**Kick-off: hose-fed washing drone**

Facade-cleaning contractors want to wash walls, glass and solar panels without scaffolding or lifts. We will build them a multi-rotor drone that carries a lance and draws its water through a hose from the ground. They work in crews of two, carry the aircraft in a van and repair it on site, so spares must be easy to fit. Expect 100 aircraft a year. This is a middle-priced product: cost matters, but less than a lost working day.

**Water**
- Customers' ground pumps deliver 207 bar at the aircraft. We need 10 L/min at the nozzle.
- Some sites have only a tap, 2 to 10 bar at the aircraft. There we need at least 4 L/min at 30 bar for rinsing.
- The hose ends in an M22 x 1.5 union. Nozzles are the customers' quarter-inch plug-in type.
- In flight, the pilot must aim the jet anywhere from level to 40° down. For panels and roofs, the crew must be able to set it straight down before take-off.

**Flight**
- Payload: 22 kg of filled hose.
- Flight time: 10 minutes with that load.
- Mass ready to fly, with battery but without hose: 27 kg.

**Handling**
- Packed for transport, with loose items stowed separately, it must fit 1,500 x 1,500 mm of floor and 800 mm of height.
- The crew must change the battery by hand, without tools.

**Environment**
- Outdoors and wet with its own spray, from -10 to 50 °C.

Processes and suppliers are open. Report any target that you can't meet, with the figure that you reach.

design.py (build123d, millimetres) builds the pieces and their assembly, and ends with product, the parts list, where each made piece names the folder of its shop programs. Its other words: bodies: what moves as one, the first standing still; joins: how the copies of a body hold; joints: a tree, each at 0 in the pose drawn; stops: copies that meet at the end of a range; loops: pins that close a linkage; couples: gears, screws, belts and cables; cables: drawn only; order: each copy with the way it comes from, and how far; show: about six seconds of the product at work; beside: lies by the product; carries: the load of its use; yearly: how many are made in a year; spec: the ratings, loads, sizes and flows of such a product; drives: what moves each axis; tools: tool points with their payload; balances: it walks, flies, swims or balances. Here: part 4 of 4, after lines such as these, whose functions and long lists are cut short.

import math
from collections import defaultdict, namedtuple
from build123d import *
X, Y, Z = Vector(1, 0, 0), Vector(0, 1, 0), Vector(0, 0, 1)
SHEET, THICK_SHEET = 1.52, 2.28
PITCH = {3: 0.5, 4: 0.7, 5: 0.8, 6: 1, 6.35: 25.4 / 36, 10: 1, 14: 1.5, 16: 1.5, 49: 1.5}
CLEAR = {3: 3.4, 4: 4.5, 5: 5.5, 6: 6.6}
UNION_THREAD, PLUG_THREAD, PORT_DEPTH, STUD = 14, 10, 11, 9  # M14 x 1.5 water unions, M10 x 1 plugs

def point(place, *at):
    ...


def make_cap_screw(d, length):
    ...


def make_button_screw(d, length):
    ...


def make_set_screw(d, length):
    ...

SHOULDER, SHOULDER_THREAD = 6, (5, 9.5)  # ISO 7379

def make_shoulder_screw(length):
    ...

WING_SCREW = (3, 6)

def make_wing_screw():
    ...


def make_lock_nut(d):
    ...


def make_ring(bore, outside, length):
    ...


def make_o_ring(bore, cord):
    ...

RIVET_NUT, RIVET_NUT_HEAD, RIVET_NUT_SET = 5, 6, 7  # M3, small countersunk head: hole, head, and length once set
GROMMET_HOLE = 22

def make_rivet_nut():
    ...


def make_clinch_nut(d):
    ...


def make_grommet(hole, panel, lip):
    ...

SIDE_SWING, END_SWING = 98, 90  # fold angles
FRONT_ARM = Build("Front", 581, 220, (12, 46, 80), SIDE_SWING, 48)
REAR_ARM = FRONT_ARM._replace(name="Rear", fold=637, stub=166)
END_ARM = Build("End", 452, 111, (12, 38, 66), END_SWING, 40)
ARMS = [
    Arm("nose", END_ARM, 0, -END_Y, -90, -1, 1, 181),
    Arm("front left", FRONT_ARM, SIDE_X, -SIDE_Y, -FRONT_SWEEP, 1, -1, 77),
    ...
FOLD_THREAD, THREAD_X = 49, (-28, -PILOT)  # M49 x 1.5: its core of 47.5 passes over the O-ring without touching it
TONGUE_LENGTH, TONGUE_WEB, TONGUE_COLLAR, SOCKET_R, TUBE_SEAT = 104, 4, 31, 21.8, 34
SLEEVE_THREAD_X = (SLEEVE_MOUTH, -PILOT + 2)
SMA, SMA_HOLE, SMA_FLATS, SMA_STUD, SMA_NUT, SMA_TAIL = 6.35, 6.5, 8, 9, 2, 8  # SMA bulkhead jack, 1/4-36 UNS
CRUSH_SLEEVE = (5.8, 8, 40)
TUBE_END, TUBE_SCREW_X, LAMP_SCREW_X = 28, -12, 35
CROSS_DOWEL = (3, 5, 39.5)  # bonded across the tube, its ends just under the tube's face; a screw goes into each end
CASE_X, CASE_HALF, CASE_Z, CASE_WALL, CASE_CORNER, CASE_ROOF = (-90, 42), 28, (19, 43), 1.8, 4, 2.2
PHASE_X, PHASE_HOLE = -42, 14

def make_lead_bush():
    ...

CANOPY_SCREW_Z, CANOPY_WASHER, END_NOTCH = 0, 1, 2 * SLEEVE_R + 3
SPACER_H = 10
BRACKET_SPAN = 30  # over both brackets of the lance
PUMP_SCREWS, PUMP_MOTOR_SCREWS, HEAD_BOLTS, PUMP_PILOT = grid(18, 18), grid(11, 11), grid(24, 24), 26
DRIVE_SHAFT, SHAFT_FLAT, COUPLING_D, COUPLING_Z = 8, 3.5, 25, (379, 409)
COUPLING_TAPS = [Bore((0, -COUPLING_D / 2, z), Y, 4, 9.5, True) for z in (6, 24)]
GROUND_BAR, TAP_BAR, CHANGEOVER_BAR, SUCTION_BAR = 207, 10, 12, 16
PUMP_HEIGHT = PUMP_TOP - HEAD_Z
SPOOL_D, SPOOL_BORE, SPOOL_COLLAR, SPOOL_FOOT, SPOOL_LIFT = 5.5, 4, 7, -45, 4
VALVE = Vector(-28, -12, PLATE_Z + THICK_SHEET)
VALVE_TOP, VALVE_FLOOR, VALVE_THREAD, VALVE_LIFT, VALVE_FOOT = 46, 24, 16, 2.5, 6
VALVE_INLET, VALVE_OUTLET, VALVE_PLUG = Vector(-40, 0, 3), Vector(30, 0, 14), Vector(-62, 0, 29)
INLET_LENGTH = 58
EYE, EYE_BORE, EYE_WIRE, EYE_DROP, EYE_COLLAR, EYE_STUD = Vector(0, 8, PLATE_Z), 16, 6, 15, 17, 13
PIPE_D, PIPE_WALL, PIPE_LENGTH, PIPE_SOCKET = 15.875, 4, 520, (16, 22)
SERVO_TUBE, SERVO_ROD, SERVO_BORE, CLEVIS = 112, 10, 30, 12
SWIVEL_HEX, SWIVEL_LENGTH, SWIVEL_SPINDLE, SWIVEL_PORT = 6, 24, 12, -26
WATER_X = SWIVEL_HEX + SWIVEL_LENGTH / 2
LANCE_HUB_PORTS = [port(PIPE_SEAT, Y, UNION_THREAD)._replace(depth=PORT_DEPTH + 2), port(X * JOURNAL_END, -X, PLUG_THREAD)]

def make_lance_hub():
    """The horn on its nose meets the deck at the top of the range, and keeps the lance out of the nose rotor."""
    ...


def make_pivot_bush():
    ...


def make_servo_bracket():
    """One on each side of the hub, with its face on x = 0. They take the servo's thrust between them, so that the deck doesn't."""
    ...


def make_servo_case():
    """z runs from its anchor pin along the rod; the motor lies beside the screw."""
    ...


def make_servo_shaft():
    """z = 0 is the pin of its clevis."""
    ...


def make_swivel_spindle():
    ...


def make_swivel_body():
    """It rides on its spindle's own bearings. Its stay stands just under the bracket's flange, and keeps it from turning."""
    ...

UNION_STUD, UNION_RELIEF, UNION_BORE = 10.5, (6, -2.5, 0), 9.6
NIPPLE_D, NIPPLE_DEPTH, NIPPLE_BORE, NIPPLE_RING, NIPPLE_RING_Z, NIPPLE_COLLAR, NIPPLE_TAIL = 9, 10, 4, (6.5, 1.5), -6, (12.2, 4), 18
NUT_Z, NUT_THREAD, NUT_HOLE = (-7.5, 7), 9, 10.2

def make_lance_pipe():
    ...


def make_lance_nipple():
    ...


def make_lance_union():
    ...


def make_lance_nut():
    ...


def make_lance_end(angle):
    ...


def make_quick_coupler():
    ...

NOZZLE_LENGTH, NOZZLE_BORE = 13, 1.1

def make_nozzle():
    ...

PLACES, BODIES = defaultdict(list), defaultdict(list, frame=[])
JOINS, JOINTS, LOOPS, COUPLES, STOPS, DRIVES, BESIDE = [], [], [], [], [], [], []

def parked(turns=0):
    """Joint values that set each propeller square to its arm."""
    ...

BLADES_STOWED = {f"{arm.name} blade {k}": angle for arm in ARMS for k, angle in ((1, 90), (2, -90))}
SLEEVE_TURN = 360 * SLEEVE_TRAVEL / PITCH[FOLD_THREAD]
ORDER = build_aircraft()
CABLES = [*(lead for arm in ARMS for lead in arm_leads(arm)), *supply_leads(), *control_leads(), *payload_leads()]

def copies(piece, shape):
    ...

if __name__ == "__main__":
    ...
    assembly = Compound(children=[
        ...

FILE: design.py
        *copies("Servo bracket", make_servo_bracket()),  # Servo bracket
        *copies("Lance servo", make_servo_case()),  # Lance servo
        *copies("Lance servo shaft", make_servo_shaft()),  # Lance servo shaft
        *copies("Lance hub", make_lance_hub()),  # Lance hub
        *copies("Pivot bush", make_pivot_bush()),  # Pivot bush
        *copies("Swivel spindle", make_swivel_spindle()),  # Swivel spindle
        *copies("Swivel body", make_swivel_body()),  # Swivel body
        *copies("Lance pipe", make_lance_pipe()),  # Lance pipe
        *copies("Lance end 0 deg", make_lance_end(0)),  # Lance end 0 deg
        *copies("Lance end 25 deg", make_lance_end(25)),  # Lance end 25 deg
        *copies("Lance end 90 deg", make_lance_end(90)),  # Lance end 90 deg
        *copies("Lance union", make_lance_union()),  # Lance union
        *copies("Lance nut", make_lance_nut()),  # Lance nut
        *copies("Lance nipple", make_lance_nipple()),  # Lance nipple
        *copies("Nipple O-ring", make_o_ring(*NIPPLE_RING)),  # Nipple O-ring
        *copies("Quick coupler", make_quick_coupler()),  # Quick coupler
        *copies("Brass coupler", make_quick_coupler()),  # Brass coupler
        *copies("Nozzle", make_nozzle()),  # Nozzle
        *copies("Canopy washer", make_ring(CLEAR[3], 12, CANOPY_WASHER)),  # Canopy washer
        *copies("Lead bush", make_lead_bush()),  # Lead bush
        *copies("Crush sleeve", make_ring(*CRUSH_SLEEVE)),  # Crush sleeve
        *copies("Phase grommet", make_grommet(PHASE_HOLE, CASE_ROOF, 1.2)),  # Phase grommet
        *copies("Grommet", make_grommet(GROMMET_HOLE, SHEET, 1.5)),  # Grommet
        *copies("Deck bolt", make_cap_screw(5, 55)),  # Deck bolt
        *copies("Socket bolt", make_button_screw(5, 50)),  # Socket bolt
        *copies("Motor screw", make_cap_screw(4, 30)),  # Motor screw
        *copies("Clamp screw", make_cap_screw(4, 16)),  # Clamp screw
        *copies("Shaft screw", make_cap_screw(5, 12)),  # Shaft screw
        *copies("Anchor screw", make_shoulder_screw(BRACKET_SPAN)),  # Anchor screw
        *copies("Clevis screw", make_shoulder_screw(CLEVIS)),  # Clevis screw
        *copies("Cover screw", make_button_screw(3, 6)),  # Cover screw
        *copies("Wing screw", make_wing_screw()),  # Wing screw
        *copies("Screw M3x5", make_button_screw(3, 5)),  # Screw M3x5
        *copies("Screw M3x6 with thread lock", make_button_screw(3, 6)),  # Screw M3x6 with thread lock
        *copies("Screw M3x8", make_button_screw(3, 8)),  # Screw M3x8
        *copies("Screw M4x6", make_button_screw(4, 6)),  # Screw M4x6
        *copies("Screw M4x8 with thread lock", make_button_screw(4, 8)),  # Screw M4x8 with thread lock
        *copies("Screw M4x12", make_button_screw(4, 12)),  # Screw M4x12
        *copies("Screw M4x25", make_button_screw(4, 25)),  # Screw M4x25
        *copies("Screw M4x30", make_button_screw(4, 30)),  # Screw M4x30
        *copies("Screw M4x35", make_button_screw(4, 35)),  # Screw M4x35
        *copies("Screw M5x16", make_button_screw(5, 16)),  # Screw M5x16
        *copies("Set screw", make_set_screw(4, 6)),  # Set screw
        *copies("Lock nut M4", make_lock_nut(4)),  # Lock nut M4
        *copies("Lock nut M5", make_lock_nut(5)),  # Lock nut M5
        *copies("Lock nut M6", make_lock_nut(6)),  # Lock nut M6
        *copies("Rivet nut", make_rivet_nut()),  # Rivet nut
        *copies("Clinch nut M3", make_clinch_nut(3)),  # Clinch nut M3
        *copies("Clinch nut M4", make_clinch_nut(4)),  # Clinch nut M4
    ])


def made(name, material, finish, **more):
    return name, {"folder": name.lower().replace(" ", "_"), "material": material, "finish": finish, **more}


def bought(name, sold_as, finish=None, grams=None, **more):
    return name, {key: value for key, value in {"bought": sold_as, "finish": finish, "grams": grams, **more}.items() if value}


def thread(d, start, run, male=False):
    return {"male": male, "d": d, "pitch": PITCH[d], "from": start, "to": Vector(start) + run}


def lock_thread(ends, male=False):
    return thread(FOLD_THREAD, X * ends[0], X * (ends[1] - ends[0]), male)


def stud(d):
    return [thread(d, (0, 0, 0), Z * -STUD, True)]


def shoulder_screw(name, length, grams):
    d, threaded = SHOULDER_THREAD
    return bought(name, f"shoulder screw {SHOULDER} x {length}, M{d}", STAINLESS, grams, threads=[thread(d, Z * -length, Z * -threaded, True)])


ALLOY, SHEET_ALLOY, PROFILE = "aluminium 6061-T6", "aluminium 5052-H32", "aluminium 6063-T6"
BLACK, GREY = "#1a1a1c anodised aluminium", "#a9aeb1 anodised aluminium"
PAINTED, CARBON, BLADE = "#1a1a1c paint", "#211f1e plastic", "#303032 plastic"
YELLOW, ORANGE, STAINLESS, DARK_SCREW = "#f5e305 plastic", "#e8820c plastic", "stainless steel", "blackened stainless steel"
MOTOR = "frameless brushless outrunner motor 9616, 100 rpm/V, 52 V 4000 W, sensorless"
BEARING = "sealed ball bearing 6001-2RS, 12 x 28 x 8"
PACK_NAME = "LiPo battery pack 14S 51.8 V 28 Ah in a hard case, with BMS protection, CAN charge gauge, fuse and thermistor"
MAIN_CONNECTOR = "250 A (500 A for 30 s), keyed, with catch, face seal and two data contacts"
PUMP_MOTOR = "brushless outrunner motor 6020, 52 V 500 W, sensorless"
PUMP = f"axial plunger pump cartridge 1.7 cc with valves and port seals, 250 bar, suction to {SUCTION_BAR} bar"
CHANGEOVER = f"pressure-operated 3/2 valve cartridge for water, 250 bar, switching at {CHANGEOVER_BAR} bar, spring return, with its own seat"
SOLENOID = "pilot-operated solenoid valve cartridge 12 V 12 W, 250 bar, spring-closed, with its own lapped seat"
SERVO = "sealed linear servo actuator 12 V 33 W, 500 N, 50 stroke, with self-locking lead screw, limit switches and position output"
CAMERA = "sealed FPV camera 720p 12 V 6 W with two lamps"
GAUGE = "pressure gauge 0 to 40 MPa, back stem M10x1"
SWIVEL = "right-angle swivel joint M10x1 to M14x1.5, 350 bar, with ball races and PTFE-backed seals"
SLAM_LATCH = "spring-loaded slam latch with hold-open detent, 500 N"
PAYLOAD_KG = 22
WATER_IN, WATER_OUT = VALVE + VALVE_INLET - Z * (INLET_LENGTH - 3), point(PLACES["Nozzle"][0], 0, 0, 5)
PUMP_IN = point(PLACES["Pump body"][0], 0, 0, 6)
TAP_FED, GROUND_FED = ({"valve": VALVE_LIFT, "changeover": lift} for lift in (0, SPOOL_LIFT))
PACKED = {FRONT_ARM: 70, REAR_ARM: SIDE_SWING, END_ARM: END_SWING}  # the front arms lie outside the rear ones


def packed(*kinds):
    return {f"{arm.name} fold": PACKED[arm.kind] for arm in ARMS if arm.kind in kinds}


def spin(turns):
    return {f"{arm.name} rotor": 360 * turns for arm in ARMS}


product = {
    "name": "Hose-fed washing hexacopter drone",
    "yearly": 100,
    "pieces": dict([
        made("Right rail", ALLOY, BLACK),
        made("Left rail", ALLOY, BLACK),
        made("Bay member", SHEET_ALLOY, BLACK),
        made("Front upper deck", ALLOY, BLACK),
        made("Front lower deck", SHEET_ALLOY, BLACK),
        made("Front canopy", "ASA", YELLOW),
        made("Rear upper deck", ALLOY, BLACK),
        made("Rear lower deck", SHEET_ALLOY, BLACK),
        made("Rear canopy", "ASA", YELLOW),
        made("Front doubler", ALLOY, BLACK),
        made("Rear doubler", ALLOY, BLACK),
        made("Front stub", ALLOY, BLACK),
        made("Rear stub", ALLOY, BLACK),
        made("End stub", ALLOY, BLACK),
        made("Side fork", ALLOY, BLACK, threads=[lock_thread(THREAD_X, True)]),
        made("End fork", ALLOY, BLACK, threads=[lock_thread(THREAD_X, True)]),
        made("Fold tongue", ALLOY, BLACK),
        made("Lock sleeve", ALLOY, BLACK, threads=[lock_thread(SLEEVE_THREAD_X)]),
        bought("Fold pin", "ISO2338 6x24"),
        bought("Fold O-ring", "ORING 43x2", material="rubber EPDM"),
        bought("Front arm tube", f"carbon tube 40 x 37 x {FRONT_ARM.fold - TUBE_SEAT + TUBE_END}", CARBON, 160, material="carbon fibre"),
        bought("Rear arm tube", f"carbon tube 40 x 37 x {REAR_ARM.fold - TUBE_SEAT + TUBE_END}", CARBON, 176, material="carbon fibre"),
        bought("End arm tube", f"carbon tube 40 x 37 x {END_ARM.fold - TUBE_SEAT + TUBE_END}", CARBON, 124, material="carbon fibre"),
        bought("Cross dowel", "round anodised spacer M3, 5 x 39.5", "aluminium", 1.6, material=ALLOY, threads=[thread(3, Z * 0, Z * CROSS_DOWEL[2])]),
        made("Motor clamp", PROFILE, BLACK),
        made("Controller case", ALLOY, BLACK),
        made("Case cover", SHEET_ALLOY, BLACK),
        bought("Speed controller", "potted sensorless FOC speed controller 14S 80 A with 5 V lamp output", "dark green plastic", 70),
        made("Lamp cap", "PC", "#f4f6f6 plastic"),
        made("Lamp board", "FR4", "white plastic"),
        made("Stator hub", ALLOY, BLACK),
        bought("Bearing outer ring", BEARING, "steel", 15),
        bought("Bearing inner ring", BEARING, "steel", 7),
        made("Bearing spacer", ALLOY, "aluminium"),
        made("Motor shaft", "stainless steel 303", "stainless steel"),
        bought("Snap ring", "DIN6799 9"),
        bought("Motor stator", MOTOR, "steel", 255),
        bought("Motor winding", MOTOR, "copper", 150),
        bought("Motor rotor", MOTOR, PAINTED, 172),
        made("Motor bell", ALLOY, BLACK),
        made("Propeller hub", ALLOY, BLACK),
        made("Propeller plate", ALLOY, BLACK),
        made("Blade CCW", "PBT-GF30", BLADE),
        made("Blade CW", "PBT-GF30", BLADE),
        bought("Blade washer", "nylon friction washer 10.3 x 29 x 1", "black plastic", 0.7, material="PA6"),
        bought("Blade O-ring", "ORING 14x2", material="rubber EPDM"),
        made("Right leg", ALLOY, BLACK),
        made("Left leg", ALLOY, BLACK),
        made("Leg socket", ALLOY, BLACK),
        made("Foot sleeve", "foam", "#2b2b2d rubber"),
        made("Front cross tube", ALLOY, BLACK),
        made("Rear cross tube", ALLOY, BLACK),
        made("Payload tube", ALLOY, BLACK),
        made("Clamp jaw", ALLOY, BLACK),
        made("Battery cradle", SHEET_ALLOY, BLACK),
        made("Cradle strap", SHEET_ALLOY, BLACK),
        made("Cradle pad", "foam", "black rubber"),
        made("Cradle liner", "PA12", "black plastic"),
        bought("Latch case", SLAM_LATCH, BLACK, 7, material=ALLOY),
        bought("Latch bolt", SLAM_LATCH, BLACK, 5, material=ALLOY),
        bought("Battery", PACK_NAME, "#c9cbd2 plastic", 8880),
        bought("Battery handle", PACK_NAME, "black rubber", 25),
        bought("Battery gland", PACK_NAME, "black rubber", 15),
        bought("Battery plug", f"anti-spark battery plug {MAIN_CONNECTOR}", "#2b2b2d plastic", 62),
        bought("Battery socket", f"anti-spark battery socket {MAIN_CONNECTOR}", "black plastic", 58),
        made("Power board", "FR4", "green plastic"),
        made("Control board", "FR4", "green plastic"),
        bought("Board spacer", "hexagon spacer M3 x 10, male and female", STAINLESS, 1.8,
               threads=[thread(3, Z * 0, Z * -6), thread(3, Z * -SPACER_H, Z * -4, True)]),
        bought("Flight controller", "sealed flight controller 12 V 4 W with IMU and barometer", "dark grey plastic", 85),
        bought("Power module", "potted DC-DC converter 100 V to 12 V 10 A, current-limited", "aluminium", 65),
        bought("Flight supply", "potted DC-DC converter 100 V to 12 V 3 A, current-limited", "aluminium", 22),
        bought("Receiver", "sealed radio and video receiver 12 V 5 W", "black plastic", 45),
        bought("Satellite antenna", "sealed RTK GNSS unit 12 V 1 W", "white plastic", 40),
        bought("Compass", "potted CAN compass 12 V 0.3 W", "black plastic", 12),
        bought("Antenna", "whip antenna 2.4 GHz with SMA plug", "black plastic", 8,
               threads=[thread(SMA, Z * -SMA_STUD, Z * (SMA_STUD - SMA_NUT - 1))]),
        bought("Antenna jack", "sealed SMA bulkhead jack on a coax pigtail", "nickel", 3, threads=[thread(SMA, Z * 0, Z * -SMA_STUD, True)]),
        bought("Antenna nut", "SMA panel nut 1/4-36", "nickel", 0.4, threads=[thread(SMA, Z * 0, Z * -SMA_NUT)]),
        bought("Camera", CAMERA, "black plastic", 85),
        bought("Camera lamp", CAMERA, "chrome", 3),
        made("Hanger", SHEET_ALLOY, "aluminium"),
        made("Motor shelf", SHEET_ALLOY, "aluminium"),
        made("Hanger post", ALLOY, "aluminium"),
        bought("Pump motor stator", PUMP_MOTOR, PAINTED, 230, threads=[thread(4, (x, y, 0), Z * -8) for x, y in PUMP_MOTOR_SCREWS]),
        bought("Pump motor rotor", PUMP_MOTOR, PAINTED, 140),
        bought("Pump controller", "potted sensorless speed controller 14S 20 A", "black plastic", 55),
        bought("Coupling", "Oldham coupling 25 x 30, bores 8, 4 N m", "aluminium", 28,
               threads=[thread(tap.d, tap.at, tap.way * (COUPLING_D - DRIVE_SHAFT) / 2) for tap in COUPLING_TAPS]),
        bought("Pump body", PUMP, PAINTED, 420,
               threads=[thread(4, (x, y, PUMP_HEIGHT), Z * -9) for x, y in PUMP_SCREWS] + [thread(5, (x, y, 0), Z * 14) for x, y in HEAD_BOLTS]),
        bought("Pump shaft", PUMP, "steel", 22),
        made("Pump head", "aluminium bronze CC333G", "brass"),
        bought("Relief valve", "relief valve 250 bar M14x1.5, venting to the air", "brass", 35, threads=stud(UNION_THREAD)),
        bought("Gallery plug", "brass sealing plug M14x1.5 with cap", ORANGE, 20, threads=stud(UNION_THREAD)),
        bought("Suction relief valve", f"brass relief valve {SUCTION_BAR} bar M10x1 with cap, venting to the air", ORANGE, 28,
               threads=stud(PLUG_THREAD)),
        bought("Changeover valve", CHANGEOVER, STAINLESS, 15),
        bought("Changeover spool", CHANGEOVER, STAINLESS, 3),
        bought("Inlet O-ring", "ORING 9x1.5", material="rubber EPDM"),  # 90 Shore
        bought("Suction O-ring", "ORING 8x1.5", material="rubber EPDM"),  # 90 Shore
        bought("Valve plug", "sealing plug M10x1", "brass", 16, threads=stud(PLUG_THREAD)),
        bought("Gauge", GAUGE, STAINLESS, 70, threads=stud(PLUG_THREAD)),
        bought("Gauge dial", GAUGE, "white paint", 3),
        bought("Gauge hand", GAUGE, "black paint", 0.2),
        made("Payload plate", SHEET_ALLOY, GREY),
        made("Anchor housing", SHEET_ALLOY, GREY),
        made("Hose anchor", SHEET_ALLOY, GREY),
        bought("Hose eye", "stainless collar eye bolt M6 x 13", STAINLESS, 26, threads=[thread(6, Z * 0, Z * EYE_STUD, True)]),
        made("Valve head", "aluminium bronze CC333G", "brass"),
        bought("Solenoid", SOLENOID, "black plastic", 170, threads=stud(VALVE_THREAD)),
        bought("Valve plunger", SOLENOID, STAINLESS, 20),
        bought("Valve O-ring", "ORING 9.5x1.5", material="rubber EPDM"),  # 90 Shore
        bought("Inlet coupling", "hose coupling M22x1.5 with strainer, 250 bar", "brass", 90, threads=stud(UNION_THREAD)),
        bought("Hose union", "swivel hose end M14x1.5 DN5 with seal", "blackened steel", 34, material="stainless steel 304",
               threads=stud(UNION_THREAD)),
        bought("Hose elbow", "swivel hose elbow M14x1.5 DN5 with seal", "blackened steel", 48, material="stainless steel 304",
               threads=stud(UNION_THREAD)),
        bought("Link hose", "aramid-braided hose SAE 100R8 DN5 x 345, 345 bar", "black rubber", 29, material="TPU"),
        bought("Lance hose", "aramid-braided hose SAE 100R8 DN5 x 325, 345 bar", "black rubber", 27, material="TPU"),
        made("Servo bracket", SHEET_ALLOY, BLACK),
        bought("Lance servo", SERVO, PAINTED, 235),
        bought("Lance servo shaft", SERVO, STAINLESS, 45),
        made("Lance hub", ALLOY, BLACK, threads=[thread(bore.d, bore.at, bore.way * bore.depth) for bore in LANCE_HUB_PORTS]),
        bought("Pivot bush", "flanged plain bearing 18 x 20 x 4", "dark grey plastic", 0.7, material="acetal (POM)"),
        bought("Swivel spindle", SWIVEL, STAINLESS, 26, threads=stud(PLUG_THREAD)),
        bought("Swivel body", SWIVEL, STAINLESS, 75, threads=[thread(UNION_THREAD, (WATER_X, 0, SWIVEL_PORT), Z * PORT_DEPTH)]),
        made("Lance pipe", ALLOY, BLACK,
             threads=[thread(UNION_THREAD, Z * z, way * (UNION_STUD + UNION_RELIEF[1]), True) for z, way in ((0, Z), (PIPE_LENGTH, -Z))]),
        made("Lance end 0 deg", "stainless steel 304", STAINLESS),
        made("Lance end 25 deg", "stainless steel 304", STAINLESS),
        made("Lance end 90 deg", "stainless steel 304", STAINLESS),
        made("Lance union", "stainless steel 304", STAINLESS,
             threads=[thread(UNION_THREAD, Z * -UNION_STUD, Z * (UNION_STUD + UNION_RELIEF[1]), True)]),
        made("Lance nut", "stainless steel 303", STAINLESS, threads=[thread(UNION_THREAD, Z * NUT_Z[0], Z * NUT_THREAD)]),
        made("Lance nipple", "stainless steel 304", STAINLESS),
        bought("Nipple O-ring", "ORING 6.5x1.5", material="rubber EPDM"),  # 90 Shore
        bought("Quick coupler", "quick coupler 1/4 inch, M14x1.5, with ball clip and seal", STAINLESS, 50,
               threads=[thread(UNION_THREAD, Z * 0, Z * PORT_DEPTH)]),
        bought("Brass coupler", "brass quick coupler 1/4 inch, M14x1.5, with ball clip and seal", "brass", 54,
               threads=[thread(UNION_THREAD, Z * 0, Z * PORT_DEPTH)]),
        bought("Nozzle", "quick-connect nozzle 1.1 mm", "#d8232e plastic", 12),
        bought("Canopy washer", "self-adhesive rubber washer 3.4 x 12 x 1", "black rubber", 0.1, material="rubber EPDM"),
        bought("Lead bush", "nylon cable bush 17 x 6", "black plastic", 0.4, material="PA6"),
        bought("Crush sleeve", "aluminium spacer sleeve 5.8 x 8 x 40", "aluminium", 2.6, material=ALLOY),
        bought("Phase grommet", "rubber grommet 14 x 2.2", "black rubber", 0.4, material="rubber EPDM"),
        bought("Grommet", "rubber grommet 22 x 1.5", "black rubber", 1, material="rubber EPDM"),
        bought("Deck bolt", "ISO4762 M5x55", DARK_SCREW),
        bought("Socket bolt", "ISO7380 M5x50", DARK_SCREW),
        bought("Motor screw", "ISO4762 M4x30", STAINLESS),
        bought("Clamp screw", "ISO4762 M4x16", DARK_SCREW),
        bought("Shaft screw", "ISO4762 M5x12", STAINLESS),
        shoulder_screw("Anchor screw", BRACKET_SPAN, 10.7),
        shoulder_screw("Clevis screw", CLEVIS, 6.7),
        bought("Cover screw", "ISO7380 M3x6", STAINLESS),
        bought("Wing screw", "wing screw M3 x 6 with a nylon locking patch", "black plastic", 1,
               threads=[thread(3, Z * 0, Z * -WING_SCREW[1], True)]),
        bought("Screw M3x5", "ISO7380 M3x5", STAINLESS),
        bought("Screw M3x6 with thread lock", "ISO7380 M3x6", STAINLESS),
        bought("Screw M3x8", "ISO7380 M3x8", STAINLESS),
        bought("Screw M4x6", "ISO7380 M4x6", STAINLESS),
        bought("Screw M4x8 with thread lock", "ISO7380 M4x8", STAINLESS),
        bought("Screw M4x12", "ISO7380 M4x12", STAINLESS),
        bought("Screw M4x25", "ISO7380 M4x25", STAINLESS),
        bought("Screw M4x30", "ISO7380 M4x30", STAINLESS),
        bought("Screw M4x35", "ISO7380 M4x35", STAINLESS),
        bought("Screw M5x16", "ISO7380 M5x16", STAINLESS),
        bought("Set screw", "ISO4026 M4x6", STAINLESS),
        bought("Lock nut M4", "ISO10511 M4", STAINLESS),
        bought("Lock nut M5", "ISO7040 M5", STAINLESS),
        bought("Lock nut M6", "ISO7040 M6", STAINLESS),
        bought("Rivet nut", "blind rivet nut M3, small countersunk head", STAINLESS, 0.7, threads=[thread(3, Z * 0, Z * RIVET_NUT_SET)]),
        bought("Clinch nut M3", "CLINCH M3"),
        bought("Clinch nut M4", "CLINCH M4"),
    ]),
    "bodies": BODIES,
    "joins": JOINS,
    "joints": JOINTS,
    "loops": LOOPS,
    "couples": COUPLES,
    "stops": STOPS,
    "drives": DRIVES,
    "tools": [{"on": "Nozzle-1", "at": point(PLACES["Nozzle"][0], 0, 0, NOZZLE_LENGTH), "payload_kg": 0},
              {"on": "Hose eye-1", "at": EYE - Z * (EYE_DROP + EYE_BORE / 2), "payload_kg": PAYLOAD_KG}],
    "carries": [{"on": ["Hose eye-1"], "newtons": round(PAYLOAD_KG * 9.81)}],
    "balances": True,
    "beside": BESIDE,
    # 51.8 V rail: pack (135 A mean at full load, 480 A for seconds), two cores of 25 mm2, plug, socket, then a pair of 16 mm2 to each power board.
    #   The plug is the isolator, and hangs free while parked.
    #   Each power board feeds three speed controllers (80 A) by pairs of 6 mm2 and a signal lead through stub, fold and tube.
    #   Each speed controller feeds its winding by three leads of 6 mm2 and its lamp board with 5 V, 0.1 A. There are no brakes, encoders or fans.
    #   By its fuses, the front power board feeds the pump controller (10 A; three cores to its motor) and the power module (3 A),
    #   and the rear one the flight supply (1 A).
    # 12 V flight rail: flight controller and receiver with two antennas (0.75 A). It is fed through one diode from the flight supply (3 A, by the
    #   rear loom; it also feeds satellite unit and compass) and through another from the payload rail, so that a short on either leaves it up.
    # 12 V payload rail: power module (10 A) to the control board, then by a fuse each to lance servo (2.8 A; command and position lines),
    #   camera (0.5 A) and solenoid (1 A, switched by Q1).
    # Charge: the pack reports voltage, current and charge left on the CAN bus, by the plug's data contacts, and each power board sends its own
    #   voltage through a divider and its loom. The controller warns the pilot at 50.4 V and lands at 49 V.
    # The canopies only shed spray: signal plugs are sealed (JST JWPF, IPX7) or capped, boards varnished, and units sealed or potted.
    # There is no stop button: the pilot cuts the drives by radio.
    "cables": CABLES,
    "order": ORDER,
    "show": [
        {"light": True, "move": spin(1.3) | TAP_FED | {"pump": 360}, "seconds": 0.8, "steady": True},
        {"move": spin(4.7) | {"lance aim": 22, "pump": 1800}, "seconds": 1.3, "steady": True},
        {"move": spin(8.1) | GROUND_FED | {"lance aim": -4}, "seconds": 1.3, "steady": True},
        {"move": parked(9) | {"lance aim": 0, "valve": 0, "changeover": 0}, "seconds": 0.6},
        {"move": BLADES_STOWED | {f"{arm.name} lock.turn": SLEEVE_TURN for arm in ARMS}, "seconds": 0.7},
        {"move": packed(REAR_ARM), "seconds": 0.8},
        {"move": packed(FRONT_ARM, END_ARM), "seconds": 0.8},
    ],
    "spec": {
        "grams": 27000,
        "volts": 51.8, "watts": 7000, "run_hours": 0.17, "use": "outdoor, wet", "celsius": [-10, 50], "rpm": 2800,
        "flows": [{"of": "water", "bar": GROUND_BAR, "in": WATER_IN, "out": WATER_OUT, "open": GROUND_FED, "shut": GROUND_FED | {"valve": 0}},
                  {"of": "water", "bar": TAP_BAR, "in": WATER_IN, "out": PUMP_IN, "open": TAP_FED, "shut": GROUND_FED}],
    },
}
